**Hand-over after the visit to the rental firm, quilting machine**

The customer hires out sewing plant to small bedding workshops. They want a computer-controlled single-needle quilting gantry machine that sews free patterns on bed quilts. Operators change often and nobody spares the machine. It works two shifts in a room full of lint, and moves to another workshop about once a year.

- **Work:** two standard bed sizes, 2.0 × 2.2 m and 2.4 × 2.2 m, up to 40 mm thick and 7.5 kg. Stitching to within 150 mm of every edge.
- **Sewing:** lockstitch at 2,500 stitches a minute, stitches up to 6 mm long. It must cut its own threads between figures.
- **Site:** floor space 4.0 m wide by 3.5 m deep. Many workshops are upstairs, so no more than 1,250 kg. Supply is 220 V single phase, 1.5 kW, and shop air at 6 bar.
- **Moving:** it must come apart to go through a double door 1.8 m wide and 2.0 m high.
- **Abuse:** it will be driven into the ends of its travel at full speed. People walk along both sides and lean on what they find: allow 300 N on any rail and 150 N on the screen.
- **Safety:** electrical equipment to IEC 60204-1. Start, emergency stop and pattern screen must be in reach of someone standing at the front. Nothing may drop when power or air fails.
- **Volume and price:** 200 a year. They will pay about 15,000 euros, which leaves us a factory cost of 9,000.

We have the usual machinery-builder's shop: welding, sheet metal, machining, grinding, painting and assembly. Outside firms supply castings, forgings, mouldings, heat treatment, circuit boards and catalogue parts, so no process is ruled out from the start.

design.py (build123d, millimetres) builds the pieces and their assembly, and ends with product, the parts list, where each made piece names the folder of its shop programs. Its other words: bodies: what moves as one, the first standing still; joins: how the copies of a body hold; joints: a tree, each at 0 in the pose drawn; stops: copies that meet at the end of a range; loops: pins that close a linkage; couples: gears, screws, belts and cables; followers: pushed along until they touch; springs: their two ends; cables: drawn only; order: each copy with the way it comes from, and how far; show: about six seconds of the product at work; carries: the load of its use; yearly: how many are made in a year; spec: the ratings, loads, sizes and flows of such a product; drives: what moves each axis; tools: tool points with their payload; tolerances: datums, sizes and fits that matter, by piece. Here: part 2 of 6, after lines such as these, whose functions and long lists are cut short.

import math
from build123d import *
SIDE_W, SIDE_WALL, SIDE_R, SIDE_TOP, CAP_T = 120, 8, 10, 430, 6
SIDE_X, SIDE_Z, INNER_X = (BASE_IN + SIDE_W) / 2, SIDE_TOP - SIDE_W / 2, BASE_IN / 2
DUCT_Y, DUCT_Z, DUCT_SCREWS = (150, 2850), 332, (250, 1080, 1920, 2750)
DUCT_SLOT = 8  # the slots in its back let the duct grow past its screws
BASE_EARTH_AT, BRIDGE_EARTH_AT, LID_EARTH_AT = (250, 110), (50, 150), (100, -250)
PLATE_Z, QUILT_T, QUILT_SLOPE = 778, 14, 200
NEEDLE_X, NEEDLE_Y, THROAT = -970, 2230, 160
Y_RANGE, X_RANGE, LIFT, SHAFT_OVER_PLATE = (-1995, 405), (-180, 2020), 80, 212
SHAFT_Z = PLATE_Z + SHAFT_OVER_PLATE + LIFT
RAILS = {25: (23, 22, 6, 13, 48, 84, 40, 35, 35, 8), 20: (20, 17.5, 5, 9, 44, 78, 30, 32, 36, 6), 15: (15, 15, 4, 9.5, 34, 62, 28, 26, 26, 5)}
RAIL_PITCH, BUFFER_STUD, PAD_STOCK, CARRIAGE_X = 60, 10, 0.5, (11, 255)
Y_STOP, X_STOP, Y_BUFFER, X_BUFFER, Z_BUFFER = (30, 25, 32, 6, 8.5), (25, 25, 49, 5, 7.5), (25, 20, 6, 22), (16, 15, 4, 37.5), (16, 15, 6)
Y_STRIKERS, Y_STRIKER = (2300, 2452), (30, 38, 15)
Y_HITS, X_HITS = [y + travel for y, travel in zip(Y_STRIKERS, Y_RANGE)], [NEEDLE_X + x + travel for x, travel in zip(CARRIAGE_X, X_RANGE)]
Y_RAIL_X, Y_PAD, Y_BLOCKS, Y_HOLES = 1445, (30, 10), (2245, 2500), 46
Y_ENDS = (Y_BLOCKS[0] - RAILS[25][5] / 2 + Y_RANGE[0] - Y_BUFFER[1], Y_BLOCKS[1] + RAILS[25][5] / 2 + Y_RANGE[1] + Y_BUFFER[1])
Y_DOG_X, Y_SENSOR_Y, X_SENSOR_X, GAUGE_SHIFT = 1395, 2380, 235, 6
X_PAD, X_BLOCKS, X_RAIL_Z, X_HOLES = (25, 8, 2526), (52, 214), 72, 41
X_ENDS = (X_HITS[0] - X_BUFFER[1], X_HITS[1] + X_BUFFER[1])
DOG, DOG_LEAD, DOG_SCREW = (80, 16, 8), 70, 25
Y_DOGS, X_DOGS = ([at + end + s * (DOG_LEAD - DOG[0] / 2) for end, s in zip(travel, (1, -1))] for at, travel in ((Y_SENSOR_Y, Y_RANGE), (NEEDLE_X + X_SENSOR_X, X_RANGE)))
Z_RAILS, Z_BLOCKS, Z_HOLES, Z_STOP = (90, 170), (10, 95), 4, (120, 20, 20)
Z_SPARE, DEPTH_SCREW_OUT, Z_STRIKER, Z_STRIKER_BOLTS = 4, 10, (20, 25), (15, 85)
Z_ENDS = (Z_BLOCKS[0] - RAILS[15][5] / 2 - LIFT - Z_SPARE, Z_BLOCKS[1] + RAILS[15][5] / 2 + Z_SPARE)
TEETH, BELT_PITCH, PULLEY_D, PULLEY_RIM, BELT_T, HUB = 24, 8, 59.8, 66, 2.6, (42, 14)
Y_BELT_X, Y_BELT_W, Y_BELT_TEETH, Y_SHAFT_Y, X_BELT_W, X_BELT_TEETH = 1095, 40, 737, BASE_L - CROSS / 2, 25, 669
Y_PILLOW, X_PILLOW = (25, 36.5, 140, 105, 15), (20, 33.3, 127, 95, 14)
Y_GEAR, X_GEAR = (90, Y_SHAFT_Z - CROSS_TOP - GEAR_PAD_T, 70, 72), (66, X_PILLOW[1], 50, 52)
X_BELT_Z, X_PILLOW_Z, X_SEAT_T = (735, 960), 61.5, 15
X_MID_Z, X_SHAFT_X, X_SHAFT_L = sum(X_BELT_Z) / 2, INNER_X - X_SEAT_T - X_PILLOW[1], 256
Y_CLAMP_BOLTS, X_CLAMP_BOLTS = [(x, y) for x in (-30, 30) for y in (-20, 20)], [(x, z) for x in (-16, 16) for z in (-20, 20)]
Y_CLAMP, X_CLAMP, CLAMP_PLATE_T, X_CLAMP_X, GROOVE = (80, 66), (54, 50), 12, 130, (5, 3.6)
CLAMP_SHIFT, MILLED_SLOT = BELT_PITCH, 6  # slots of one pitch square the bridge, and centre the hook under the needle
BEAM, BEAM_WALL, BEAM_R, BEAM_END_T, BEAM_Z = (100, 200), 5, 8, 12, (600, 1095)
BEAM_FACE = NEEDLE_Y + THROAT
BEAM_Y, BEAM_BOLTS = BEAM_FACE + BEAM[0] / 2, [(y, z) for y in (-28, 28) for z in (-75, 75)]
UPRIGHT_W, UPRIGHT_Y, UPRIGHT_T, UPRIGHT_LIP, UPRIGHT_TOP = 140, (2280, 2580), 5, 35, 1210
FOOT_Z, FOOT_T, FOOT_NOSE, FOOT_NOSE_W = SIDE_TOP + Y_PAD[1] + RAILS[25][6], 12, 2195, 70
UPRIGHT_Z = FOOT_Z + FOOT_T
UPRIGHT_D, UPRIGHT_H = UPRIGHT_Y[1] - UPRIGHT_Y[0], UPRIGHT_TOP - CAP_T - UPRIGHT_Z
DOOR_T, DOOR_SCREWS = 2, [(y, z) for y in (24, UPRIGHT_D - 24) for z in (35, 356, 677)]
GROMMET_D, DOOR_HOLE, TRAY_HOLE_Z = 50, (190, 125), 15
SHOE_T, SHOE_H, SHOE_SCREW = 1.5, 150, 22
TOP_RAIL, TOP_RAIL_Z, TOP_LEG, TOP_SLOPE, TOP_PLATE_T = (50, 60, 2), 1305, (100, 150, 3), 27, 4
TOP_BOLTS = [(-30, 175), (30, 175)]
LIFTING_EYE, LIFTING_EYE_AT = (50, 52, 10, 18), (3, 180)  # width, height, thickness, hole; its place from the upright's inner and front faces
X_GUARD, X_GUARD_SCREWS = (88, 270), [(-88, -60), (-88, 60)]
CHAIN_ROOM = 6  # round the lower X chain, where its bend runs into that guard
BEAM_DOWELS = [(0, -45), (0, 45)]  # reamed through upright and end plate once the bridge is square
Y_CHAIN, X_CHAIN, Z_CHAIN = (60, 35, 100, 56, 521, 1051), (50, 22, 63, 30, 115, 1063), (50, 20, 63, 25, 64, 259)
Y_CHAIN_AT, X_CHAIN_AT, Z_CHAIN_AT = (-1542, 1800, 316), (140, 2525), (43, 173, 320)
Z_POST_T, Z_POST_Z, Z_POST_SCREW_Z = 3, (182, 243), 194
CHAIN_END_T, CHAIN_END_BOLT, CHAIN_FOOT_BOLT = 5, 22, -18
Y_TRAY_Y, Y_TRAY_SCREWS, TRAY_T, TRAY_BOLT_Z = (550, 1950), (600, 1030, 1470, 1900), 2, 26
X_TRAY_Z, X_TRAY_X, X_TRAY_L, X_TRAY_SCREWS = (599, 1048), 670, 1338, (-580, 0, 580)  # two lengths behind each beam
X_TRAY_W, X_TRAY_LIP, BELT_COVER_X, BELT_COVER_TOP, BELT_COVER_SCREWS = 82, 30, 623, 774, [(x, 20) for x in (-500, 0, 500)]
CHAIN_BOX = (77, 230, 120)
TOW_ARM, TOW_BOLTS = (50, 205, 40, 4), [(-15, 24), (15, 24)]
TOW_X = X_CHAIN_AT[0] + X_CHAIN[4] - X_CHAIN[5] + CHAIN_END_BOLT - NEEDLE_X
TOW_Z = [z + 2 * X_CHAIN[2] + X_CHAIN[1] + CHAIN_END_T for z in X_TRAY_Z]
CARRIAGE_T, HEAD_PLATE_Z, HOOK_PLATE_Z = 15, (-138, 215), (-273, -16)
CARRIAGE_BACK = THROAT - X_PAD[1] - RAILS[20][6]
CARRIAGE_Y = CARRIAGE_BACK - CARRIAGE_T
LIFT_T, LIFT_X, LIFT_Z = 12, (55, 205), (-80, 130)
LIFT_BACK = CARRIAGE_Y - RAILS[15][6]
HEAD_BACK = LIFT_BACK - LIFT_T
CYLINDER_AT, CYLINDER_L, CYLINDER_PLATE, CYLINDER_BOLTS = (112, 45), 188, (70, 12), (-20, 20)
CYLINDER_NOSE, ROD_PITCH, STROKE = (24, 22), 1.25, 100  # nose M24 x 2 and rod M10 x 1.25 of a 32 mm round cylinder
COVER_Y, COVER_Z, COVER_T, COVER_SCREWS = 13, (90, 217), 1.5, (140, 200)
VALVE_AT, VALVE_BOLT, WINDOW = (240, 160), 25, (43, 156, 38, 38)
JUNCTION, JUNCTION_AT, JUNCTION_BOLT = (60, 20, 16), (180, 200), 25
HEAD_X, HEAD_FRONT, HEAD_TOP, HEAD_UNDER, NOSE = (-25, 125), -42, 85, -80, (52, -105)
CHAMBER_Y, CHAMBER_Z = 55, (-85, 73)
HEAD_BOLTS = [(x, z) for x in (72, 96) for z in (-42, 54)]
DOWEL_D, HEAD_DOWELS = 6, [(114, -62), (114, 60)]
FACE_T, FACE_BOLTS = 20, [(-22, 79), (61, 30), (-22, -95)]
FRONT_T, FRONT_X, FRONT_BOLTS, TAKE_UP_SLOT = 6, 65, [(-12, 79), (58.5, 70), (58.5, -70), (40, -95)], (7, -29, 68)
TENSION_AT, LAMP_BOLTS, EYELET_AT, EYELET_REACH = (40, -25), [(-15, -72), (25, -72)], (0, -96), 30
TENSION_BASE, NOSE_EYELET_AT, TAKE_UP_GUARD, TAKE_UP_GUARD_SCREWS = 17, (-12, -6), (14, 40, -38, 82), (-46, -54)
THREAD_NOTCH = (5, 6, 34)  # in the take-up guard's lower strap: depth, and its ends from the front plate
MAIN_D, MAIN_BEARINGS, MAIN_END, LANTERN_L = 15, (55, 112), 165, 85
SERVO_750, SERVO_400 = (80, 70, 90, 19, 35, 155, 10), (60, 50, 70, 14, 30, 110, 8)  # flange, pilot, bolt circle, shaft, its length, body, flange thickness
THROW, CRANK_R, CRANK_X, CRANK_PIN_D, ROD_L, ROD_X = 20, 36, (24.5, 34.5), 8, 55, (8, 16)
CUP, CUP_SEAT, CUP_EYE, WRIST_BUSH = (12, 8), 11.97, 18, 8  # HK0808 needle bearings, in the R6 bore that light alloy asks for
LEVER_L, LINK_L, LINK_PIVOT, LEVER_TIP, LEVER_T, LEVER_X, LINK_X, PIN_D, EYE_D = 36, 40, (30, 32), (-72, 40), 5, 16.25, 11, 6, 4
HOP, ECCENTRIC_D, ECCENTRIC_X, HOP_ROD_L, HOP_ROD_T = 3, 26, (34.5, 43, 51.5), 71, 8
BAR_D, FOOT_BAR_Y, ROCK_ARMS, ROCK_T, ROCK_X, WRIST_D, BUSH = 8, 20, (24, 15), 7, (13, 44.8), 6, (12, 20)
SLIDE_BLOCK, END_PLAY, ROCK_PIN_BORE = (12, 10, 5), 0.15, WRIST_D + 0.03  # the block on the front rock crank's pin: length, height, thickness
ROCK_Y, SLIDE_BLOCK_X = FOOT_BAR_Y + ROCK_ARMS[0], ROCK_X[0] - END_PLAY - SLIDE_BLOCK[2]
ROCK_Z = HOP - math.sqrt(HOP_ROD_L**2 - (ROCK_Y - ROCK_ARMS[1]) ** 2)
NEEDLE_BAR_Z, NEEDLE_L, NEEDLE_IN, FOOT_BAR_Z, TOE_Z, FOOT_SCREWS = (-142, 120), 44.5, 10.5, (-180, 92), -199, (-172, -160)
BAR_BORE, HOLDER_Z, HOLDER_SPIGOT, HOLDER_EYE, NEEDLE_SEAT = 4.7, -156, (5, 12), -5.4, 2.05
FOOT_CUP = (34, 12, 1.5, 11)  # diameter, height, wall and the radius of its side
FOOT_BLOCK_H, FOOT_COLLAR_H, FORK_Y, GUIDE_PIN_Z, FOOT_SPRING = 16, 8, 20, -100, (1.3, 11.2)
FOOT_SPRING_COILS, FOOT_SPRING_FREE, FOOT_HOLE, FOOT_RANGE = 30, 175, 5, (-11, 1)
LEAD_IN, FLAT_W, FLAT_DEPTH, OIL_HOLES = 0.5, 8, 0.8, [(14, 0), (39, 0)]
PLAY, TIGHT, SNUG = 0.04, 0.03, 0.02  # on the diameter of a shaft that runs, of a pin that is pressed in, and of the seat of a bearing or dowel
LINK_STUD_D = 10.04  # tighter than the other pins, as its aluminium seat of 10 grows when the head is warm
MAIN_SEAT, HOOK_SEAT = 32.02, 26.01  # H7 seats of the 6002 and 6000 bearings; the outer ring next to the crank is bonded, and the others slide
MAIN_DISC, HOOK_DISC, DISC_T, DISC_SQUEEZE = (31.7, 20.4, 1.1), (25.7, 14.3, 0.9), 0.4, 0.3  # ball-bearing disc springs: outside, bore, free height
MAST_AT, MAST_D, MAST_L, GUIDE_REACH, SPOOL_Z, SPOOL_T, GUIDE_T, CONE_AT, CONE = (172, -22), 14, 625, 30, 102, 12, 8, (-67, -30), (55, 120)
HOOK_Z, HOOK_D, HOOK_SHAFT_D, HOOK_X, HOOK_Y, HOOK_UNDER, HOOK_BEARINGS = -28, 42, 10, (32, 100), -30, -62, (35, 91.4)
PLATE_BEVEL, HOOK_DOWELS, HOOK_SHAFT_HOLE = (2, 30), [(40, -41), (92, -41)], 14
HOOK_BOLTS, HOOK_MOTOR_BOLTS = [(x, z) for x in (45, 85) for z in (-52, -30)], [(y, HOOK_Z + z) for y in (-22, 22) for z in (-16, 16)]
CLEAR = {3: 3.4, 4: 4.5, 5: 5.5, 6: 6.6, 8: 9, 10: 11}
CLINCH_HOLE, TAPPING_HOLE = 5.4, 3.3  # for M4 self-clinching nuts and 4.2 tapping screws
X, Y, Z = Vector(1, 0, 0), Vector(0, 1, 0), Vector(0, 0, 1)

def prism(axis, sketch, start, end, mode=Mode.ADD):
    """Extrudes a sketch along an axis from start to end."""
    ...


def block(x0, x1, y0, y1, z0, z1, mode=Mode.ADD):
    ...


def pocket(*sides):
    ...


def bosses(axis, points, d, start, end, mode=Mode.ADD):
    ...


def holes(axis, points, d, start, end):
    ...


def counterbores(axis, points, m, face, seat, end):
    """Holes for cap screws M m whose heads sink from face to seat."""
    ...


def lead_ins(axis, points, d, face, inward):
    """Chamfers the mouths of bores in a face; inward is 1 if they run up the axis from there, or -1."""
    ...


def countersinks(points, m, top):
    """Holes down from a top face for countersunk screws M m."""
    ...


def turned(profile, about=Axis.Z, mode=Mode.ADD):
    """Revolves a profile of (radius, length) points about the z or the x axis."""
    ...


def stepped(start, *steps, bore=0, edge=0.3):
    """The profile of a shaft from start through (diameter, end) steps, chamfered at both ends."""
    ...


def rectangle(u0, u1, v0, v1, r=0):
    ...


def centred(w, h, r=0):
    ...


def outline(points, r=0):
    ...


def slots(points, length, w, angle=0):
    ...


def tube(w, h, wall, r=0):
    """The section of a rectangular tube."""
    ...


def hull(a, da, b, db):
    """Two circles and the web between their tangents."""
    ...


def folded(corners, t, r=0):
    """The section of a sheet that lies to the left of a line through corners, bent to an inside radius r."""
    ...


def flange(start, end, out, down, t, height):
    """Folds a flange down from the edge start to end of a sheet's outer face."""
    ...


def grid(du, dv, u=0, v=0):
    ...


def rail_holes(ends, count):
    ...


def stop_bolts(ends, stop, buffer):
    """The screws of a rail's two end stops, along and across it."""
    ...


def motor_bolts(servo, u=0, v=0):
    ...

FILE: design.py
# ---- Guides. A rail lies on z = 0 along x, and a block is drawn on it.
def rail_section(size, gap=0):
    w, h = RAILS[size][0] / 2 + gap, RAILS[size][1]
    side = [(w, 0), (w, 0.3 * h + gap), (w - 3, 0.45 * h + gap), (w - 3, 0.6 * h - gap), (w, 0.75 * h - gap), (w, h + gap)]
    return outline(side + [(-y, z) for y, z in side[::-1]])


def rail(size, ends, count):
    _, h, m, grip = RAILS[size][:4]
    length = ends[1] - ends[0] - 1
    with BuildPart() as part:
        prism("x", rail_section(size), -length / 2, length / 2)
        counterbores("z", [(x, 0) for x in rail_holes((0, 0), count)], m, h, grip, 0)
    return part.part


def block_holes(size, along=0, across=0):
    return grid(RAILS[size][8], RAILS[size][7], along, across)


def rail_block(size):
    _, rail_h, m, _, w, length, h = RAILS[size][:7]
    with BuildPart() as part:
        block(12 - length / 2, length / 2 - 12, -w / 2, w / 2, 5, h)
        prism("x", rectangle(1 - w / 2, w / 2 - 1, 5, h - 1, 2), -length / 2, length / 2)
        prism("x", rail_section(size, 0.03), -length / 2, length / 2, Mode.SUBTRACT)
        holes("z", block_holes(size), m, h, h - RAILS[size][9])
    return part.part


def make_y_rail():
    return rail(25, Y_ENDS, Y_HOLES)


def make_y_block():
    return rail_block(25)


def make_x_rail():
    return rail(20, X_ENDS, X_HOLES)


def make_x_block():
    return rail_block(20)


def make_z_rail():
    return rail(15, Z_ENDS, Z_HOLES)


def make_z_block():
    return rail_block(15)


def end_stop(stop, buffer):
    """Stands on z = 0; the buffer is screwed into its face at x = 0."""
    w, length, h, m, aside = stop
    with BuildPart() as part:
        block(0, length, -w / 2, w / 2, 0, h)
        holes("z", [(length / 2, -aside), (length / 2, aside)], CLEAR[m], 0, h)
        holes("x", [(0, buffer[3])], buffer[2], 0, BUFFER_STUD + 5)
    return part.part


def buffer_pad(buffer):
    with BuildPart() as part:
        turned(stepped(-BUFFER_STUD, (buffer[2], 0), buffer[:2], edge=0.6))
    return part.part


def make_y_stop():
    return end_stop(Y_STOP, Y_BUFFER)


def make_y_buffer():
    return buffer_pad(Y_BUFFER)


def make_x_stop():
    return end_stop(X_STOP, X_BUFFER)


def make_x_buffer():
    return buffer_pad(X_BUFFER)


def make_z_buffer():
    return buffer_pad(Z_BUFFER)


def make_y_striker():
    with BuildPart() as part:
        prism("z", centred(*Y_STRIKER[:2]), 0, Y_STRIKER[2])
    return part.part


DOG_SCREWS = [(-DOG_SCREW, 0), (DOG_SCREW, 0)]


def make_switch_dog():
    with BuildPart() as part:
        prism("z", centred(*DOG[:2]), 0, DOG[2])
        countersinks(DOG_SCREWS, 5, DOG[2])
    return part.part


def make_home_switch():
    with BuildPart() as part:
        turned(stepped(0, (12, 62), (8, 68), edge=0.6))
    return part.part


def make_switch_nut():
    with BuildPart() as part:
        with BuildSketch():
            RegularPolygon(8.5, 6, major_radius=False)
            Circle(6, mode=Mode.SUBTRACT)
        extrude(amount=4)
    return part.part


# ---- Cable chains. Each lies on z = 0 from its fixed end along x, and is drawn rigid as it stands
def cable_chain(size):
    w, h, r, pitch, lower, upper = size
    middle = r + h / 2

    def band(inset):
        with BuildSketch() as side:
            add(slots([(lower - upper / 2 - middle, middle)], upper + 2 * middle, 2 * (middle - inset)))
            add(slots([(lower - upper / 2 - middle, middle)], upper + 2 * middle, 2 * (middle - h + inset)), mode=Mode.SUBTRACT)
            add(rectangle(-2 * upper, 0, -1, middle), mode=Mode.SUBTRACT)
            add(rectangle(-2 * upper, lower - upper, -1, 2 * middle + 1), mode=Mode.SUBTRACT)
        return side.sketch

    turns = round(math.pi * r / pitch)
    links = [Pos(lower - pitch * k, h / 2) for k in range(1, int(lower / pitch - 0.5) + 1)]
    links += [Pos(lower - pitch * k, 2 * r + h / 2) for k in range(1, int(upper / pitch - 0.5) + 1)]
    links += [Pos(lower, middle) * Rot(0, 0, 180 * k / turns) * Pos(0, -r) for k in range(turns + 1)]
    with BuildSketch() as gaps:
        with Locations(*links):
            Rectangle(pitch / 3, h + 4)
    with BuildPart() as part:
        prism("y", band(0), -w / 2, w / 2)
        prism("y", band(3), 4 - w / 2, w / 2 - 4, Mode.SUBTRACT)
        prism("y", gaps.sketch, 4 - w / 2, w / 2 - 4, Mode.SUBTRACT)
        block(CHAIN_FOOT_BOLT - 10, 0, -w / 2, w / 2, 0, 3)
        holes("z", [(CHAIN_FOOT_BOLT, s * w / 4) for s in (-1, 1)], CLEAR[4], 0, 3)
    return part.part


def chain_end(size):
    """The moving end connector, whose cheeks take the last link."""
    w, h = size[:2]
    with BuildPart() as part:
        block(0, 2 * CHAIN_END_BOLT, -w / 2 - 3, w / 2 + 3, 3 - h, CHAIN_END_T)
        pocket(0, 2 * CHAIN_END_BOLT, -w / 2 - 0.2, w / 2 + 0.2, -h, 0.2)
        holes("z", [(CHAIN_END_BOLT, s * w / 4) for s in (-1, 1)], 4, 0, CHAIN_END_T)
    return part.part


def make_y_cable_chain():
    return cable_chain(Y_CHAIN)


def make_y_chain_end():
    return chain_end(Y_CHAIN)


def make_x_cable_chain():
    return cable_chain(X_CHAIN)


def make_x_chain_end():
    return chain_end(X_CHAIN)


def make_z_cable_chain():
    return cable_chain(Z_CHAIN)


def make_z_chain_end():
    return chain_end(Z_CHAIN)


def make_cable_duct():
    """A slotted wiring duct along y, with its back on x = 0."""
    with BuildSketch() as gaps:
        with Locations(*[(-16, y) for y in range(DUCT_Y[0] + 30, DUCT_Y[1], 40)]):
            Rectangle(20, 14)
    with BuildPart() as part:
        block(-26, 0, *DUCT_Y, -20, 20)
        pocket(-26, -2, *DUCT_Y, -18, 18)
        prism("z", gaps.sketch, -20, 20, Mode.SUBTRACT)
        prism("x", slots([(y, 0) for y in DUCT_SCREWS], DUCT_SLOT, CLEAR[5]), -2, 0, Mode.SUBTRACT)
    return part.part


def make_levelling_foot():
    with BuildPart() as part:
        turned([(0, 0), (40, 0), (40, 8), (36, 12), (12, 18), (8, 18), (8, 89), (7, 90), (0, 90)])
    return part.part


# ---- Bridge. An upright is drawn from the front corner of its inner wall, on top of its foot.
def upright(hand):
    w, d, t, beam_y = hand * UPRIGHT_W, UPRIGHT_D, UPRIGHT_T, BEAM_Y - UPRIGHT_Y[0]
    corners = [(w, d - UPRIGHT_LIP), (w, d), (0, d), (0, 0), (w, 0), (w, UPRIGHT_LIP)]
    with BuildPart() as part:
        prism("z", folded(corners[::hand], t), 0, UPRIGHT_H)
        holes("x", [(beam_y + y, at + z - UPRIGHT_Z) for at in BEAM_Z for y, z in BEAM_BOLTS], CLEAR[10], 0, hand * t)
        holes("x", [(beam_y + y, at + z - UPRIGHT_Z) for at in BEAM_Z for y, z in BEAM_DOWELS], 8, 0, hand * t)
        holes("x", DOOR_SCREWS, 5, w, w - hand * t)
        if hand < 0:
            holes("x", [(beam_y, z - UPRIGHT_Z) for z in X_BELT_Z], CLEAR[10], 0, -t)
            holes("x", [(X_CHAIN_AT[1] - UPRIGHT_Y[0], z + TRAY_HOLE_Z - UPRIGHT_Z) for z in X_TRAY_Z], GROMMET_D, 0, -t)
        else:
            holes("x", [(beam_y + y, X_MID_Z + z - UPRIGHT_Z) for y, z in X_GUARD_SCREWS], 5, 0, t)
    return part.part


def make_left_upright():
    return upright(-1)


def make_right_upright():
    return upright(1)


def y_block_bolts():
    return [(x, y) for at in Y_BLOCKS for y, x in block_holes(25, at - UPRIGHT_Y[0])]


def upright_foot(hand):
    """Drawn on the rail's centre line, from the upright's front wall."""
    inner, outer = hand * (INNER_X - 6 - Y_RAIL_X), hand * (INNER_X + UPRIGHT_W + 6 - Y_RAIL_X)
    nose, half = FOOT_NOSE - UPRIGHT_Y[0], hand * FOOT_NOSE_W / 2
    with BuildPart() as part:
        prism("z", outline([(-half, nose), (half, nose), (half, -6), (outer, -6), (outer, UPRIGHT_D + 6), (inner, UPRIGHT_D + 6), (inner, -6), (-half, -6)], 4), 0, FOOT_T)
        holes("y", [(s * SHOE_SCREW, FOOT_T / 2) for s in (-1, 1)], 4, nose, nose + 12)
        if hand < 0:
            holes("z", [(Y_RAIL_X - Y_DOG_X, Y_SENSOR_Y - UPRIGHT_Y[0])], 12.5, 0, FOOT_T)
            holes("z", [BRIDGE_EARTH_AT], 5, 0, FOOT_T)
            holes("z", y_block_bolts(), CLEAR[6], 0, FOOT_T)
        else:  # slots take up the difference between the gauge of the rails and the length of the beams
            prism("z", slots(y_block_bolts(), GAUGE_SHIFT, CLEAR[6]), 0, FOOT_T, Mode.SUBTRACT)
    return part.part


def make_left_upright_foot():
    return upright_foot(-1)


def make_right_upright_foot():
    return upright_foot(1)


def make_upright_cap():
    """The left one is the right one turned over."""
    with BuildPart() as part:
        prism("z", rectangle(0, UPRIGHT_W, 0, UPRIGHT_D, 2 * UPRIGHT_T), 0, CAP_T)
        holes("z", [(UPRIGHT_W - TOP_LEG[0] / 2 + x, y) for x, y in TOP_BOLTS], 6, 0, CAP_T)
    return part.part


def make_lifting_eye():
    """Stands on an upright's cap, close to the inner wall and behind the top rail."""
    w, h, t, d = LIFTING_EYE
    with BuildPart() as part:
        prism("x", outline([(-w / 2, 0), (w / 2, 0), (w / 2, h / 2), (w / 4, h), (-w / 4, h), (-w / 2, h / 2)]), 0, t)
        holes("x", [(0, h / 2)], d, 0, t)
    return part.part


def door(cable_hole):
    with BuildPart() as part:
        prism("x", rectangle(10, UPRIGHT_D - 10, 12, UPRIGHT_H - 12, 6), 0, DOOR_T)
        holes("x", DOOR_SCREWS, CLEAR[5], 0, DOOR_T)
        if cable_hole:
            holes("x", [DOOR_HOLE], GROMMET_D, 0, DOOR_T)
    return part.part


def make_left_door():
    return door(True)


def make_right_door():
    return door(False)


def make_chain_box():
    """Tows the chain and shields the cables on their way into the upright; drawn from its outer wall."""
    (w, length, h), t = CHAIN_BOX, TRAY_T
    with BuildPart() as part:
        block(0, t, 2 * t, length, 2 * t, h - 2 * t)
        flange((0, 3 * t, 2 * t), (0, 75, 2 * t), -Z, X, t, w)
        flange((0, 3 * t, h - 2 * t), (0, length, h - 2 * t), Z, X, t, w)
        flange((0, 2 * t, 3 * t), (0, 2 * t, h - 3 * t), -Y, X, t, w)
        holes("z", [(BOX_CHAIN_X + s * Y_CHAIN[0] / 4, 35) for s in (-1, 1)], CLEAR[4], 0, t)
    return part.part


BOX_CHAIN_X = Y_CHAIN_AT[0] + INNER_X + UPRIGHT_W + DOOR_T + CHAIN_BOX[0]


def make_shoe():
    """Covers the front rail block; drawn from the top of the foot's nose."""
    t, half, reach = SHOE_T, FOOT_NOSE_W / 2, UPRIGHT_Y[0] - FOOT_NOSE
    knee, top = Vector(0, -t, 14), Vector(0, reach - 2, SHOE_H)
    slope = (top - knee).normalized()
    with BuildPart() as part:
        prism("x", folded([(top.Y, top.Z), (knee.Y, knee.Z), (-t, -FOOT_T - 2)], t), -half, half)
        for s in (-1, 1):
            flange(knee + slope * 6 + X * s * half, top - slope * 8 + X * s * half, X * s, slope.cross(X), t, 80)
            pocket(s * (half + t), s * (half + 3 * t), reach - 1, 2 * reach, -reach, SHOE_H)
            pocket(s * (half + t), s * (half + 3 * t), 0, 2 * reach, -reach, 1)
        holes("y", [(s * SHOE_SCREW, -FOOT_T / 2) for s in (-1, 1)], CLEAR[4], -t, 0)
    return part.part


def beam_tube(level):
    prism("x", tube(*BEAM, BEAM_WALL, BEAM_R), BEAM_END_T - INNER_X, INNER_X - BEAM_END_T)
    holes("y", [(s * X_TRAY_X + x, X_TRAY_Z[level] + TRAY_BOLT_Z - BEAM_Z[level]) for s in (-1, 1) for x in X_TRAY_SCREWS], 5, 0, BEAM[0] / 2)


def make_lower_beam():
    with BuildPart() as part:
        beam_tube(0)
    return part.part


def make_upper_beam():
    with BuildPart() as part:
        beam_tube(1)
        holes("y", [(x + s * DOG_SCREW, 0) for x in X_DOGS for s in (-1, 1)], 5, -BEAM[0] / 2, 0)
    return part.part


def make_beam_end_plate():
    with BuildPart() as part:
        prism("x", centred(*BEAM, BEAM_R), 0, BEAM_END_T)
        holes("x", BEAM_BOLTS, 10, 0, BEAM_END_T)
        holes("x", BEAM_DOWELS, 8 - SNUG, 0, BEAM_END_T)
    return part.part


def make_x_rail_pad():
    """Both pads of a beam are ground in one plane after it is welded and straightened, and stay bare under the rails."""
    w, t, length = X_PAD
    with BuildPart() as part:
        prism("x", rectangle(-w / 2, w / 2, 0, t), -length / 2, length / 2)
        holes("z", [(x, 0) for x in rail_holes((0, 0), X_HOLES)] + stop_bolts([x - sum(X_HITS) / 2 for x in X_HITS], X_STOP, X_BUFFER), 5, 0, t)
    return part.part


def make_x_drive_seat():
    with BuildPart() as part:
        prism("z", centred(2 * X_PILLOW_Z + 38, 140, 5), 0, X_SEAT_T)
        holes("z", grid(2 * X_PILLOW_Z, X_PILLOW[3]), 10, 0, X_SEAT_T)
        holes("z", grid(X_GEAR[2], X_GEAR[2]), 6, 0, X_SEAT_T)
    return part.part


def make_x_drive_guard():
    """Covers gearbox and both pulleys, with a notch for each run of the belts and for the lower chain; drawn from the upright's inner wall, at the level of the gearbox."""
    depth, h = X_GUARD
    chain_y, chain_top = X_CHAIN_AT[1] - BEAM_Y, X_TRAY_Z[0] + 2 * X_CHAIN[2] + X_CHAIN[1] - X_MID_Z
    with BuildPart() as part:
        prism("z", folded([(-depth, 75), (-depth, -76), (-TRAY_T, -76), (-TRAY_T, -100)], TRAY_T), -h / 2, h / 2)
        prism("x", slots(grid(PULLEY_D, h), 2 * (h / 2 - X_BELT_Z[1] + X_MID_Z) + X_BELT_W, 11, 90), -depth, TRAY_T - depth, Mode.SUBTRACT)
        pocket(-depth, TRAY_T - depth, chain_y - X_CHAIN[0] / 2 - CHAIN_ROOM, chain_y, -h / 2, chain_top + CHAIN_ROOM)
        holes("x", X_GUARD_SCREWS, CLEAR[5], -TRAY_T, 0)
    return part.part


def make_x_chain_tray():
    """Drawn from the beam's rear face, with the floor's top at z = 0."""
    chain_y = X_CHAIN_AT[1] - BEAM_FACE - BEAM[0]
    with BuildPart() as part:
        prism("x", folded([(0, 40), (0, -TRAY_T), (X_TRAY_W, -TRAY_T), (X_TRAY_W, X_TRAY_LIP)], TRAY_T), -X_TRAY_L / 2, X_TRAY_L / 2)
        holes("y", [(x + s * (X_TRAY_X - BELT_COVER_X), z) for x, z in BELT_COVER_SCREWS for s in (-1, 1)], TAPPING_HOLE, X_TRAY_W - TRAY_T, X_TRAY_W)
        holes("y", [(x, TRAY_BOLT_Z) for x in X_TRAY_SCREWS], CLEAR[5], 0, TRAY_T)
        holes("z", [(X_CHAIN_AT[0] + CHAIN_FOOT_BOLT - X_TRAY_X, chain_y + s * X_CHAIN[0] / 4) for s in (-1, 1)], CLINCH_HOLE, -TRAY_T, 0)
    return part.part


def make_belt_cover():
    """One of two lengths that keep the sagging quilt off the lower belt and chain; drawn like the trays that carry it."""
    back, top = X_TRAY_W + TRAY_T, BELT_COVER_TOP - X_TRAY_Z[0]
    with BuildPart() as part:
        prism("x", folded([(back, 8), (back, top), (-BEAM[0] - 16, top), (-BEAM[0] - 30, top - 6)], TRAY_T), 0.5 - BELT_COVER_X, BELT_COVER_X - 0.5)
        holes("y", BELT_COVER_SCREWS, CLEAR[4], X_TRAY_W, back)
    return part.part


def make_top_rail():
    half = INNER_X + UPRIGHT_W - TOP_LEG[0]
    with BuildPart() as part:
        prism("x", tube(*TOP_RAIL), -half, half)
        holes("z", [(0, 0)], 5.5, -TOP_RAIL[1] / 2, 0)  # vent
    return part.part


TOP_LEG_H = TOP_RAIL_Z - UPRIGHT_TOP - TOP_PLATE_T - TOP_LEG[0] / 2 * math.tan(math.radians(TOP_SLOPE))


def make_top_rail_leg():
    """Its top falls toward +x."""
    with BuildPart() as part:
        prism("z", tube(*TOP_LEG), 0, 2 * TOP_LEG_H)
        split(bisect_by=Plane(Pos(0, 0, TOP_LEG_H) * Rot(0, TOP_SLOPE, 0)), keep=Keep.BOTTOM)
        holes("y", [(0, 20)], 5.5, 0, TOP_LEG[1] / 2)  # vent
    return part.part


def make_top_rail_cap():
    with BuildPart() as part:
        prism("z", centred(round(TOP_LEG[0] / math.cos(math.radians(TOP_SLOPE))) - 2, TOP_LEG[1] - 2, 4), 0, TOP_PLATE_T)
    return part.part


def make_top_rail_foot():
    with BuildPart() as part:
        prism("z", rectangle(-TOP_LEG[0] / 2, TOP_LEG[0] / 2, 0, 190, 5), 0, TOP_PLATE_T)
        holes("z", TOP_BOLTS, CLEAR[6], 0, TOP_PLATE_T)
    return part.part


# ---- Carriages. The pieces of head and hook unit are drawn about the needle.
HEAD_BEAM_Z, HOOK_BEAM_Z = BEAM_Z[1] - SHAFT_Z, BEAM_Z[0] - PLATE_Z
HEAD_BELT_Z, HOOK_BELT_Z = X_BELT_Z[1] - SHAFT_Z, X_BELT_Z[0] - PLATE_Z
HEAD_TOW_Z, HOOK_TOW_Z = TOW_Z[1] - SHAFT_Z, TOW_Z[0] + TOW_ARM[3] - PLATE_Z
BLOCK_SEAT, CLAMP_SEAT, Z_BLOCK_SEAT = CARRIAGE_BACK - 8.8, CARRIAGE_BACK - 6, LIFT_BACK - 7.8
Z_STOPS = (Z_ENDS[0] - Z_STOP[1] / 2, Z_ENDS[1] + Z_STOP[1] / 2)
Z_STOP_AT, Z_STRIKER_SEAT = (sum(Z_RAILS) / 2, CARRIAGE_Y - Z_STOP[1] / 2), HEAD_BACK + 6
Z_CHAIN_BOLTS = [(Z_CHAIN_AT[0] + s * Z_CHAIN[0] / 4, Z_CHAIN_AT[2] + CHAIN_FOOT_BOLT) for s in (-1, 1)]
Z_POST_BOLTS, Z_STRIKER_HOLES = [(x, Z_POST_SCREW_Z) for x, _ in Z_CHAIN_BOLTS], [(Z_STOP_AT[0], z) for z in Z_STRIKER_BOLTS]


def x_block_bolts(beam_z):
    return [p for x in X_BLOCKS for s in (-1, 1) for p in block_holes(20, x, beam_z + s * X_RAIL_Z)]


def z_block_bolts():
    return [p for x in Z_RAILS for z in Z_BLOCKS for p in block_holes(15, x, z)]


def clamp_bolts(belt_z):
    return [(X_CLAMP_X + x, belt_z + z) for x, z in X_CLAMP_BOLTS]


def carriage_plate(heights, beam_z):
    prism("y", rectangle(*CARRIAGE_X, *heights, 3), CARRIAGE_Y, CARRIAGE_BACK)
    counterbores("y", x_block_bolts(beam_z), 5, CARRIAGE_Y, BLOCK_SEAT, CARRIAGE_BACK)


def make_head_carriage():
    through, middle = (CARRIAGE_Y, CARRIAGE_BACK), CARRIAGE_Y + CARRIAGE_T / 2
    with BuildPart() as part:
        carriage_plate(HEAD_PLATE_Z, HEAD_BEAM_Z)
        counterbores("y", clamp_bolts(HEAD_BELT_Z), 5, CARRIAGE_Y, CLAMP_SEAT, CARRIAGE_BACK)
        holes("y", [(x, z) for x in Z_RAILS for z in rail_holes(Z_ENDS, Z_HOLES)] + Z_POST_BOLTS, 4, *through)
        holes("y", [(x, z) for x in Z_RAILS for z in Z_STOPS], 6, *through)
        holes("y", [(TOW_X + x, HEAD_TOW_Z + z) for x, z in TOW_BOLTS], 5, *through)
        holes("y", [p for s in (-1, 1) for p in ((VALVE_AT[0], VALVE_AT[1] + s * VALVE_BOLT), (JUNCTION_AT[0] + s * JUNCTION_BOLT, JUNCTION_AT[1]))], 3, *through)
        holes("y", [(X_SENSOR_X, HEAD_BEAM_Z)], 12.5, *through)
        prism("y", Pos(WINDOW[:2]) * centred(*WINDOW[2:], 10), *through, Mode.SUBTRACT)
        holes("z", [(CYLINDER_AT[0] + x, middle) for x in CYLINDER_BOLTS], 6, HEAD_PLATE_Z[1], HEAD_PLATE_Z[1] - 20)
        for x, s in zip(CARRIAGE_X, (1, -1)):
            holes("x", [(middle, z) for z in COVER_SCREWS], 4, x, x + s * 10)
    return part.part


def make_hook_carriage():
    with BuildPart() as part:
        carriage_plate(HOOK_PLATE_Z, HOOK_BEAM_Z)
        prism("y", slots(clamp_bolts(HOOK_BELT_Z), CLAMP_SHIFT, MILLED_SLOT), CARRIAGE_Y, CARRIAGE_BACK, Mode.SUBTRACT)
        holes("y", HOOK_BOLTS, CLEAR[6], CARRIAGE_Y, CARRIAGE_BACK)
        holes("y", HOOK_DOWELS, DOWEL_D - SNUG, CARRIAGE_Y, CARRIAGE_BACK)
        holes("y", [(TOW_X + x, HOOK_TOW_Z - z) for x, z in TOW_BOLTS], 5, CARRIAGE_Y, CARRIAGE_BACK)
    return part.part


def make_tow_arm():
    w, length, h, t = TOW_ARM
    with BuildPart() as part:
        prism("x", folded([(0, h), (0, 0), (length, 0)], t), -w / 2, w / 2)
        holes("y", TOW_BOLTS, CLEAR[5], 0, t)
        holes("z", [(0, X_CHAIN_AT[1] - NEEDLE_Y - CARRIAGE_BACK + s * X_CHAIN[0] / 4) for s in (-1, 1)], CLEAR[4], 0, t)
    return part.part


def make_lift_stop():
    """The lower one carries the screw that sets the needle's depth, the upper one a buffer."""
    with BuildPart() as part:
        prism("x", centred(*Z_STOP[1:]), -Z_STOP[0] / 2, Z_STOP[0] / 2)
        holes("y", [(x - Z_STOP_AT[0], 0) for x in Z_RAILS], CLEAR[6], -Z_STOP[1], Z_STOP[1])
        holes("z", [(0, 0)], 6, -Z_STOP[2], Z_STOP[2])
    return part.part


def make_lift_striker():
    """Stands behind the lift plate, between the guide blocks, and meets both stops."""
    w, depth = Z_STRIKER
    with BuildPart() as part:
        block(Z_STOP_AT[0] - w / 2, Z_STOP_AT[0] + w / 2, LIFT_BACK, LIFT_BACK + depth, Z_ENDS[0] + DEPTH_SCREW_OUT + LIFT, Z_ENDS[1] - Z_BUFFER[1])
        holes("y", Z_STRIKER_HOLES, 5, LIFT_BACK, LIFT_BACK + depth)
    return part.part


def make_lift_plate():
    with BuildPart() as part:
        prism("y", rectangle(*LIFT_X, *LIFT_Z, 5), HEAD_BACK, LIFT_BACK)
        counterbores("y", z_block_bolts(), 4, HEAD_BACK, Z_BLOCK_SEAT, LIFT_BACK)
        counterbores("y", Z_STRIKER_HOLES, 5, HEAD_BACK, Z_STRIKER_SEAT, LIFT_BACK)
        holes("y", HEAD_BOLTS, 6, HEAD_BACK, LIFT_BACK)
        holes("y", HEAD_DOWELS, DOWEL_D - SNUG, HEAD_BACK, LIFT_BACK)
    return part.part


def make_cylinder_plate():
    w, t = CYLINDER_PLATE
    with BuildPart() as part:
        prism("z", rectangle(-w / 2, w / 2, -25, CARRIAGE_BACK - CYLINDER_AT[1], 5), 0, t)
        holes("z", [(0, 0)], CYLINDER_NOSE[0] + 0.5, 0, t)
        holes("z", [(x, CARRIAGE_Y + CARRIAGE_T / 2 - CYLINDER_AT[1]) for x in CYLINDER_BOLTS], CLEAR[6], 0, t)
    return part.part


ROD_OUT = HEAD_PLATE_Z[1] + CYLINDER_PLATE[1] - HEAD_TOP


def make_lift_cylinder():
    with BuildPart() as part:
        turned(stepped(-CYLINDER_NOSE[1], (CYLINDER_NOSE[0], 0), (42, 28), (38, CYLINDER_L - 28), (42, CYLINDER_L), edge=1))
        holes("z", [(0, 0)], 12.05, -CYLINDER_NOSE[1], 30)
        holes("z", [(0, 0)], 32.05, 30, 42 + STROKE)
        bosses("x", [(0, 14), (0, CYLINDER_L - 14)], 11, 18, 32)
    return part.part


def make_cylinder_nut():
    with BuildPart() as part:
        prism("z", hexagon(32), 0, 8)
        holes("z", [(0, 0)], CYLINDER_NOSE[0], 0, 8)
    return part.part


def make_cylinder_rod():
    piston = 30 + (STROKE + LIFT) / 2  # the stops end the lift, with stroke to spare both ways
    with BuildPart() as part:
        turned(stepped(-ROD_OUT - 15, (10, 8 - ROD_OUT), (12, piston), (32, piston + 12), edge=0.6))
    return part.part


def make_lift_valve():
    with BuildPart() as part:
        block(-9, 9, -28, 0, -32, 32)
        block(-8, 8, -26, -2, 32, 52)
        holes("y", [(0, -VALVE_BOLT), (0, VALVE_BOLT)], CLEAR[3], -28, 0)
        bosses("x", [(-14, z) for z in (-14, 0, 14)], 9, -19, -9)
    return part.part


def make_junction_box():
    with BuildPart() as part:
        prism("z", centred(*JUNCTION[:2], 3), 0, JUNCTION[2])
        holes("z", [(-JUNCTION_BOLT, 0), (JUNCTION_BOLT, 0)], CLEAR[3], 0, JUNCTION[2])
    return part.part


def make_carriage_cover():
    x0, x1 = CARRIAGE_X[0] - COVER_T, CARRIAGE_X[1] + COVER_T
    with BuildPart() as part:
        prism("z", folded([(x0, CARRIAGE_BACK), (x0, COVER_Y), (x1, COVER_Y), (x1, CARRIAGE_BACK)], COVER_T), *COVER_Z)
        holes("x", [(CARRIAGE_Y + CARRIAGE_T / 2, z) for z in COVER_SCREWS], CLEAR[4], x0, x1)
        pocket(x0, x1, CARRIAGE_Y - 6, CARRIAGE_BACK, COVER_Z[0], HEAD_BEAM_Z + X_RAIL_Z + X_BUFFER[0])  # for the buffers
    return part.part


Z_END_Y = Z_CHAIN_AT[1] - 2 * Z_CHAIN[2] - Z_CHAIN[1] - CHAIN_END_T
Z_END_BOLTS = [(x, Z_CHAIN_AT[2] + Z_CHAIN[4] - Z_CHAIN[5] + CHAIN_END_BOLT) for x, _ in Z_CHAIN_BOLTS]
Z_BRACKET_BOLTS = [(x, Z_END_Y + 16) for x, _ in Z_CHAIN_BOLTS]

def make_z_chain_bracket():
    with BuildPart() as part:
        prism("x", folded([(Z_END_Y - TRAY_T, HEAD_TOP + 78), (Z_END_Y - TRAY_T, HEAD_TOP), (Z_END_Y + 26, HEAD_TOP)], TRAY_T), Z_CHAIN_AT[0] - 25, Z_CHAIN_AT[0] + 25)
        holes("y", Z_END_BOLTS, CLEAR[4], Z_END_Y - TRAY_T, Z_END_Y)
        holes("z", Z_BRACKET_BOLTS, CLEAR[4], HEAD_TOP, HEAD_TOP + TRAY_T)
    return part.part


def make_z_chain_post():
    """Holds the chain's fixed end behind the carriage, above the top rail."""
    (x, y, z), (low, step), back = Z_CHAIN_AT, Z_POST_Z, Z_CHAIN_AT[1] + Z_POST_T
    with BuildPart() as part:
        prism("x", folded([(CARRIAGE_Y, low), (CARRIAGE_Y, step), (back, step), (back, z + Z_CHAIN[4] / 2)], Z_POST_T), x - Z_CHAIN[0] / 2, x + Z_CHAIN[0] / 2)
        holes("y", Z_POST_BOLTS, CLEAR[4], CARRIAGE_Y - Z_POST_T, CARRIAGE_Y)
        holes("y", Z_CHAIN_BOLTS, 4, y, back)
    return part.part


# ---- Sewing head
BARS, MOTOR_X, HEAD_BOLT_SEAT = [(0, 0), (0, FOOT_BAR_Y)], HEAD_X[1] + LANTERN_L, HEAD_BACK - 49
ROCK_BUSHES, COLLAR = (NOSE[0], HEAD_X[1] - BUSH[1]), (16, 8)
COLLAR_X, NOSE_END = HEAD_X[1] + 0.1, FRONT_X + HEAD_UNDER - NOSE[1]
COUPLING_X, COUPLING_SCREW = (MAIN_END + MOTOR_X - SERVO_750[4]) / 2, 15
# Flats for the set screws of crank, eccentric and coupling, and of the rock cranks and their collar
MAIN_FLATS, MAIN_FLAT = (sum(CRANK_X) / 2, sum(ECCENTRIC_X[1:]) / 2, COUPLING_X - COUPLING_SCREW), MAIN_D / 2 - FLAT_DEPTH
ROCK_FLATS, ROCK_FLAT = (*[x + ROCK_T / 2 for x in ROCK_X], COLLAR_X + COLLAR[1] / 2), BAR_D / 2 - FLAT_DEPTH
TAKE_UP_X, FRONT_Y = LEVER_X + LEVER_T / 2, HEAD_FRONT - FRONT_T
TAKE_UP_GUARD_BOLTS = [(TAKE_UP_X, z) for z in TAKE_UP_GUARD_SCREWS]


def make_head_housing():
    (x0, x1), wall = HEAD_X, NOSE[0]
    with BuildPart() as part:
        prism("y", outline([(x0, NOSE[1]), (FRONT_X, NOSE[1]), (NOSE_END, HEAD_UNDER), (x1, HEAD_UNDER), (x1, HEAD_TOP), (x0, HEAD_TOP)]), HEAD_FRONT, HEAD_BACK)
        fillet(part.edges().filter_by(Axis.Y).sort_by_distance((NOSE_END, 0, HEAD_UNDER))[0], 12)
        prism("x", rectangle(HEAD_FRONT - 20, CHAMBER_Y, *CHAMBER_Z, 11), x0, wall, Mode.SUBTRACT)
        holes("x", [(0, 0)], 24, wall, MAIN_BEARINGS[0])
        holes("x", [(0, 0)], MAIN_SEAT, MAIN_BEARINGS[0], x1)
        holes("x", [(ROCK_Y, ROCK_Z)], BUSH[0], wall, x1)
        holes("x", [LINK_PIVOT], 10, wall, wall + 16)
        holes("z", BARS, BUSH[0], NOSE[1], HEAD_TOP)
        lead_ins("x", [(0, 0)], MAIN_SEAT, x1, -1)
        lead_ins("x", [(ROCK_Y, ROCK_Z)], BUSH[0], x1, -1)
        lead_ins("x", [LINK_PIVOT], 10, wall, 1)
        lead_ins("z", BARS, BUSH[0], HEAD_TOP, -1)
        counterbores("y", HEAD_BOLTS, 6, HEAD_FRONT, HEAD_BOLT_SEAT, HEAD_BACK)
        holes("y", [(x + ROCK_T / 2, ROCK_Z) for x in ROCK_X], 5.5, CHAMBER_Y - 1, HEAD_BACK)  # for the key of the rock cranks' screws
        holes("x", motor_bolts(SERVO_750), 6, x1, x1 - 20)
        holes("x", FACE_BOLTS, 4, x0, x0 + 10)
        holes("y", FRONT_BOLTS, 4, HEAD_FRONT, HEAD_FRONT + 11)
        holes("z", Z_BRACKET_BOLTS, 4, HEAD_TOP, CHAMBER_Z[1])
        holes("z", OIL_HOLES, 5, HEAD_TOP, CHAMBER_Z[1])
        holes("z", [NOSE_EYELET_AT], 5, NOSE[1], NOSE[1] + 12)
        holes("z", [(0, FOOT_BAR_Y + FORK_Y)], DOWEL_D - SNUG, NOSE[1], CHAMBER_Z[0])
        holes("y", HEAD_DOWELS, DOWEL_D + SNUG, HEAD_BACK, HEAD_BACK - 10)
        lead_ins("y", HEAD_DOWELS, DOWEL_D + SNUG, HEAD_BACK, -1)
        holes("z", [CYLINDER_AT], 10, HEAD_TOP, HEAD_TOP - 21)
    return part.part


def make_face_cover():
    x0, x1 = HEAD_X[0] - FACE_T, HEAD_X[0]
    with BuildPart() as part:
        prism("x", rectangle(HEAD_FRONT - FRONT_T, HEAD_BACK, NOSE[1], HEAD_TOP, 4), x0, x1)
        prism("x", rectangle(HEAD_FRONT + 3, CHAMBER_Y - 2, CHAMBER_Z[0] + 2, CHAMBER_Z[1] - 2, 11), x0 + 4, x1, Mode.SUBTRACT)
        holes("x", FACE_BOLTS, CLEAR[4], x0, x1)
    return part.part


def make_front_plate():
    through = (HEAD_FRONT - FRONT_T, HEAD_FRONT)
    w, z0, z1 = TAKE_UP_SLOT
    with BuildPart() as part:
        prism("y", rectangle(HEAD_X[0], FRONT_X, NOSE[1], HEAD_TOP, 2), *through)
        prism("y", slots([(TAKE_UP_X, (z0 + z1) / 2)], z1 - z0, w, 90), *through, Mode.SUBTRACT)
        holes("y", FRONT_BOLTS, CLEAR[4], *through)
        holes("y", LAMP_BOLTS + TAKE_UP_GUARD_BOLTS, 3, *through)
        holes("y", [TENSION_AT, EYELET_AT], 5, *through)
    return part.part


def make_take_up_guard():
    """A hoop round the path of the lever's eye, open at the sides for threading and notched where the thread runs down."""
    w, reach, low, high = TAKE_UP_GUARD
    (depth, near, far), edge = THREAD_NOTCH, TAKE_UP_X - w / 2
    corners = [(FRONT_Y, TAKE_UP_GUARD_SCREWS[1] - 5), (FRONT_Y, low), (FRONT_Y - reach, low), (FRONT_Y - reach, high), (FRONT_Y - 3, high)]
    with BuildPart() as part:
        prism("x", folded(corners, COVER_T), edge, edge + w)
        prism("z", rectangle(edge - depth, edge + depth, FRONT_Y - far, FRONT_Y - near, 1), low - COVER_T, low, Mode.SUBTRACT)
        holes("y", TAKE_UP_GUARD_BOLTS, CLEAR[3], FRONT_Y - COVER_T, FRONT_Y)
    return part.part


def make_oil_cup():
    with BuildPart() as part:
        turned(stepped(-6, (5, 0), (10, 10), (11, 12), edge=0.5))
        holes("z", [(0, 0)], 2, -6, 2)
    return part.part


def make_motor_lantern():
    """Carries the needle motor, and is open at the front for the coupling's screws."""
    w, pilot = SERVO_750[:2]
    with BuildPart() as part:
        prism("x", centred(w, w), 0, LANTERN_L)
        bosses("x", [(0, 0)], MAIN_SEAT - PLAY, MAIN_BEARINGS[1] + 9 + MAIN_DISC[2] - DISC_SQUEEZE - HEAD_X[1], 0)
        holes("x", [(0, 0)], MAIN_D + 4, -10, 12)
        holes("x", [(0, 0)], 50, 12, LANTERN_L)
        holes("x", [(0, 0)], pilot, LANTERN_L - 4, LANTERN_L)
        lead_ins("x", [(0, 0)], pilot, LANTERN_L, -1)
        holes("x", motor_bolts(SERVO_750), CLEAR[6], 0, LANTERN_L)
        prism("y", rectangle(16, LANTERN_L - 12, -16, 16, 8), -w / 2, 0, Mode.SUBTRACT)
        holes("z", [(MAST_AT[0] - HEAD_X[1], MAST_AT[1])], 8, w / 2, w / 2 - 17)
    return part.part


def make_main_shaft():
    with BuildPart() as part:
        turned(stepped(CRANK_X[0], (MAIN_D - PLAY, MAIN_BEARINGS[0] - 2), (MAIN_D + 0.01, MAIN_BEARINGS[0] + 9), (19, MAIN_BEARINGS[1]), (MAIN_D + 0.01, MAIN_BEARINGS[1] + 11), (MAIN_D - PLAY, MAIN_END), edge=0.5), Axis.X)
        for x in MAIN_FLATS:
            pocket(x - FLAT_W / 2, x + FLAT_W / 2, -MAIN_D, -MAIN_FLAT, -MAIN_D, MAIN_D)
    return part.part


def make_crank():
    """The half disc balances all that turns with the shaft, and half of the needle bar."""
    with BuildSketch() as web:
        Circle(CRANK_R)
        add(rectangle(-CRANK_R - 1, CRANK_R + 1, 5, CRANK_R + 1), mode=Mode.SUBTRACT)
        add(hull((0, 0), 26, (0, THROW), 15))
        fillet(web.vertices().filter_by(lambda v: abs(v.Y - 5) < 1e-6 and abs(v.X) < CRANK_R / 2), 8)
    with BuildPart() as part:
        prism("x", web.sketch, *CRANK_X)
        holes("x", [(0, 0)], MAIN_D, *CRANK_X)
        holes("x", [(0, THROW)], CRANK_PIN_D - 1, *CRANK_X)
        holes("y", [(sum(CRANK_X) / 2, 0)], 6, -CRANK_R, 0)
    return part.part


def headed_pin(journal, tip, head, start, seat, end):
    """A pin whose journal runs from start to seat; its thinner tip is pressed in up to that shoulder."""
    with BuildPart() as part:
        turned(stepped(start - 1.7, (head, start - 0.2), (journal, seat), (tip + TIGHT, end)), Axis.X)
    return part.part


def make_crank_pin():
    return headed_pin(CRANK_PIN_D, CRANK_PIN_D - 1, 14, ROD_X[0], CRANK_X[0], CRANK_X[1] - 0.5)  # h5, as the race of the needles


def make_lever_pin():
    return headed_pin(PIN_D - PLAY, PIN_D - 1, 9, LINK_X, LEVER_X, LEVER_X + LEVER_T - 0.2)


def make_link_stud():
    with BuildPart() as part:
        turned(stepped(LINK_X - 0.5, (PIN_D - PLAY, LEVER_X), (LINK_STUD_D, NOSE[0] + 13)), Axis.X)
    return part.part


def rod(length, big, small, start, end, waist):
    """A link from its big eye at the origin down to its small one; each eye is (bore, outside)."""
    with BuildSketch() as face:
        Circle(big[1] / 2)
        add(rectangle(-waist / 2, waist / 2, -length, 0))
        with Locations((0, -length)):
            Circle(small[1] / 2)
        fillet(face.vertices().filter_by(lambda v: abs(abs(v.X) - waist / 2) < 1e-6), 6)
    with BuildPart() as part:
        prism("x", face.sketch, start, end)
        holes("x", [(0, 0)], big[0], start, end)
        holes("x", [(0, -length)], small[0], start, end)
    return part.part


def make_needle_rod():
    return rod(ROD_L, (CUP_SEAT, CUP_EYE), (WRIST_BUSH, 13), *ROD_X, 7)


def make_hop_rod():
    start = ECCENTRIC_X[0] + 0.25
    with BuildPart() as part:
        add(rod(HOP_ROD_L, (ECCENTRIC_D, ECCENTRIC_D + 8), (WRIST_D + 0.03, 12), start, start + HOP_ROD_T, 7))
        holes("z", [(start + HOP_ROD_T / 2, 0)], 2.5, 0, ECCENTRIC_D)  # for oil
    return part.part


def make_take_up_link():
    with BuildPart() as part:
        add(rod(LINK_L, (PIN_D, 11), (PIN_D, 11), LINK_X, LINK_X + LEVER_T, 5))
        for z in (0, -LINK_L):
            holes("y", [(LINK_X + LEVER_T / 2, z)], 1.6, 0, -PIN_D)  # for oil, on the upper side
    return part.part


def make_take_up_lever():
    """From the needle bearing on the crank pin up to the link's pin, then forward to the thread eye."""
    knee = (0, LEVER_L)
    with BuildSketch() as face:
        add(hull((0, 0), CUP_EYE - 2, knee, 12))
        add(hull(knee, 12, LEVER_TIP, EYE_D + 3))
        fillet(face.vertices().sort_by_distance((-6, LEVER_L - 5, 0))[0], 8)
    with BuildPart() as part:
        prism("x", face.sketch, LEVER_X, LEVER_X + LEVER_T)
        bosses("x", [(0, 0)], CUP_EYE, LEVER_X, LEVER_X + CUP[1])
        for at, d in (((0, 0), CUP_SEAT), (knee, PIN_D - 1), (LEVER_TIP, EYE_D)):
            holes("x", [at], d, LEVER_X, LEVER_X + CUP[1])
    return part.part


def make_take_up_eyelet():
    with BuildPart() as part:
        turned([(1.5, 0), (EYE_D / 2 - SNUG, 0), (EYE_D / 2 - SNUG, LEVER_T), (1.5, LEVER_T), (1, LEVER_T - 1), (1, 1)])
    return part.part


def make_eccentric():
    """Drawn about its journal."""
    x0, x1, x2 = ECCENTRIC_X
    with BuildPart() as part:
        turned(stepped(x0, (ECCENTRIC_D - PLAY, x1), (ECCENTRIC_D + 8, x2)), Axis.X)
        holes("x", [(0, -HOP)], MAIN_D, x0, x2)
        holes("y", [((x1 + x2) / 2, -HOP)], 5, -ECCENTRIC_D, 0)
    return part.part


def make_rock_shaft():
    with BuildPart() as part:
        turned(stepped(ROCK_X[0], (BAR_D - PLAY, HEAD_X[1] + COLLAR[1] + 3), edge=0.5), Axis.X)
        for x in ROCK_FLATS:
            pocket(x - FLAT_W / 2, x + FLAT_W / 2, ROCK_FLAT, BAR_D, -BAR_D, BAR_D)
    return part.part


def rock_crank(arm):
    with BuildPart() as part:
        prism("x", hull((0, 0), 17, (-arm, 0), 11), 0, ROCK_T)
        holes("x", [(0, 0)], BAR_D, 0, ROCK_T)
        holes("x", [(-arm, 0)], WRIST_D - SNUG, 0, ROCK_T)
        holes("y", [(ROCK_T / 2, 0)], 4, 0, 10)
    return part.part


def make_rock_crank():
    return rock_crank(ROCK_ARMS[0])


def make_rear_rock_crank():
    """Shorter than the front one, so that the foot hops 10."""
    return rock_crank(ROCK_ARMS[1])


def make_needle_bar_clamp():
    with BuildPart() as part:
        turned(stepped(-10, (14, ROD_X[0] - 0.2), (WRIST_D - PLAY, ROD_X[1])), Axis.X)
        holes("z", [(0, 0)], BAR_D, -7, 7)
        holes("x", [(0, 0)], 5, -10, 0)
    return part.part


def forked(front, z0, z1):
    """A block on the foot bar whose forked tail runs on the guide pin."""
    block(-9, front, -7, FORK_Y + 6, z0, z1)
    prism("z", slots([(0, FORK_Y + 6)], 16, DOWEL_D + 0.05, 90), z0, z1, Mode.SUBTRACT)
    holes("z", [(0, 0)], BAR_D, z0, z1)


def make_foot_bar_block():
    """Slides on the bar, and lifts it by its collar; the slide block runs in its groove."""
    with BuildPart() as part:
        forked(ROCK_X[0] - END_PLAY, -FOOT_BLOCK_H / 2, FOOT_BLOCK_H / 2)
        pocket(SLIDE_BLOCK_X - END_PLAY, ROCK_X[0], -7, FORK_Y + 6, -SLIDE_BLOCK[1] / 2 - 0.03, SLIDE_BLOCK[1] / 2 + 0.03)
    return part.part


def make_slide_block():
    """Turns on the front rock crank's pin, and bears with its flats in the foot bar block's groove."""
    length, h, t = SLIDE_BLOCK
    with BuildPart() as part:
        prism("x", centred(length, h, 1), 0, t)
        holes("x", [(0, 0)], ROCK_PIN_BORE, 0, t)
    return part.part


def make_foot_bar_collar():
    """Takes the spring, sets the foot's height and keeps the bar from turning."""
    with BuildPart() as part:
        forked(7, 0, FOOT_COLLAR_H)
        holes("x", [(0, FOOT_COLLAR_H / 2)], 4, -9, 0)
    return part.part


FOOT_COLLAR_Z = ROCK_Z + FOOT_BLOCK_H / 2
FOOT_SPRING_Z = (FOOT_COLLAR_Z + FOOT_COLLAR_H, HEAD_TOP - BUSH[1])


def make_foot_spring():
    """Presses the foot onto the quilt with 54 N, and gives way at a seam."""
    wire, outside = FOOT_SPRING
    with BuildPart() as part:
        bosses("z", [(0, 0)], outside, 0, FOOT_SPRING_Z[1] - FOOT_SPRING_Z[0])
        holes("z", [(0, 0)], outside - 2 * wire, 0, FOOT_SPRING_Z[1] - FOOT_SPRING_Z[0])
    return part.part


def make_needle_bar():
    """A tube, to keep the reciprocating mass low."""
    z0, z1 = NEEDLE_BAR_Z
    with BuildPart() as part:
        turned(stepped(z0, (BAR_D - PLAY, z1), bore=BAR_BORE))
        holes("z", [(0, 0)], HOLDER_SPIGOT[0], z0, z0 + HOLDER_SPIGOT[1] + 1)
    return part.part


def make_needle_holder():
    """The eye in its rim lays the thread into the needle's long groove."""
    (d, length), top = HOLDER_SPIGOT, NEEDLE_BAR_Z[0]
    with BuildPart() as part:
        turned(stepped(HOLDER_Z, (15, HOLDER_Z + 2), (BAR_D, top), (d + TIGHT, top + length)))
        holes("z", [(0, 0)], NEEDLE_SEAT, HOLDER_Z, HOLDER_Z + NEEDLE_IN)  # for the 2.0 shank of a DPx35 needle
        holes("z", [(HOLDER_EYE, 0)], 1.6, HOLDER_Z, HOLDER_Z + 2)
        holes("x", [(0, HOLDER_Z + 6)], 3, -BAR_D, BAR_D)
    return part.part


FOOT_FLAT, TOE_T = 3, 2


def make_foot_bar():
    z0, z1 = FOOT_BAR_Z
    with BuildPart() as part:
        turned(stepped(z0, (BAR_D - PLAY, z1), edge=0.5))
        pocket(-BAR_D, BAR_D, -BAR_D, -FOOT_FLAT, z0, FOOT_SCREWS[1] + 8)
        holes("y", [(0, z) for z in FOOT_SCREWS], 3, -BAR_D, BAR_D)
    return part.part


def make_presser_foot():
    """The shank; it stands on the cup's rim."""
    back = FOOT_BAR_Y - FOOT_FLAT
    with BuildPart() as part:
        prism("y", rectangle(-7, 7, TOE_Z + FOOT_CUP[1], FOOT_SCREWS[1] + 6), back - TOE_T, back)
        holes("y", [(0, z) for z in FOOT_SCREWS], CLEAR[3], back - TOE_T, back)
    return part.part


def make_foot_cup():
    """A polished bowl, which rides over the loft in every direction."""
    d, h, t, r = FOOT_CUP
    with BuildPart() as part:
        revolve(Plane.XZ * folded([(FOOT_HOLE / 2, 0), (d / 2, 0), (d / 2, h)], t, r - t), Axis.Z)
    return part.part


def make_needle():
    with BuildPart() as part:
        turned([(0, 0), (1, 0), (1, -16), (0.65, -19), (0.65, 5 - NEEDLE_L), (0.05, -NEEDLE_L), (0, -NEEDLE_L)])
        holes("x", [(0, 5.5 - NEEDLE_L)], 0.5, -1, 1)
    return part.part


def sleeve(bore, outside, length):
    with BuildPart() as part:
        turned(stepped(0, (outside, length), bore=bore))
    return part.part


def make_bush():
    """Bushes come oversize, and close up as they are pressed in."""
    return sleeve(BAR_D, BUSH[0] + 2 * SNUG, BUSH[1])


def make_set_collar():
    with BuildPart() as part:
        add(sleeve(BAR_D, *COLLAR))
        holes("y", [(0, COLLAR[1] / 2)], 4, 0, COLLAR[0])
    return part.part


def make_needle_bearing():
    return sleeve(CRANK_PIN_D + 0.03, *CUP)


def make_wrist_bush():
    return sleeve(WRIST_D, WRIST_BUSH + 2 * SNUG, ROD_X[1] - ROD_X[0])


def disc_spring(outside, bore, h):
    """Drawn free; its rim bears on a bearing's outer ring at z = 0."""
    with BuildPart() as part:
        turned([(outside / 2, 0), (outside / 2, DISC_T), (bore / 2, h), (bore / 2, h - DISC_T)])
    return part.part


def make_main_disc_spring():
    return disc_spring(*MAIN_DISC)


def make_hook_disc_spring():
    return disc_spring(*HOOK_DISC)


def inner_ring(bore, race, w):
    with BuildPart() as part:
        bosses("z", [(0, 0)], race, 0, w)
        holes("z", [(0, 0)], bore, 0, w)
    return part.part


def outer_ring(race, outside, w):
    return sleeve(race + 0.1, outside, w)


def make_main_bearing_inner():
    return inner_ring(MAIN_D, 20.4, 9)


def make_main_bearing_outer():
    return outer_ring(20.4, 32, 9)


def make_hook_bearing_inner():
    return inner_ring(HOOK_SHAFT_D, 15.1, 8)


def make_hook_bearing_outer():
    return outer_ring(15.1, 26, 8)
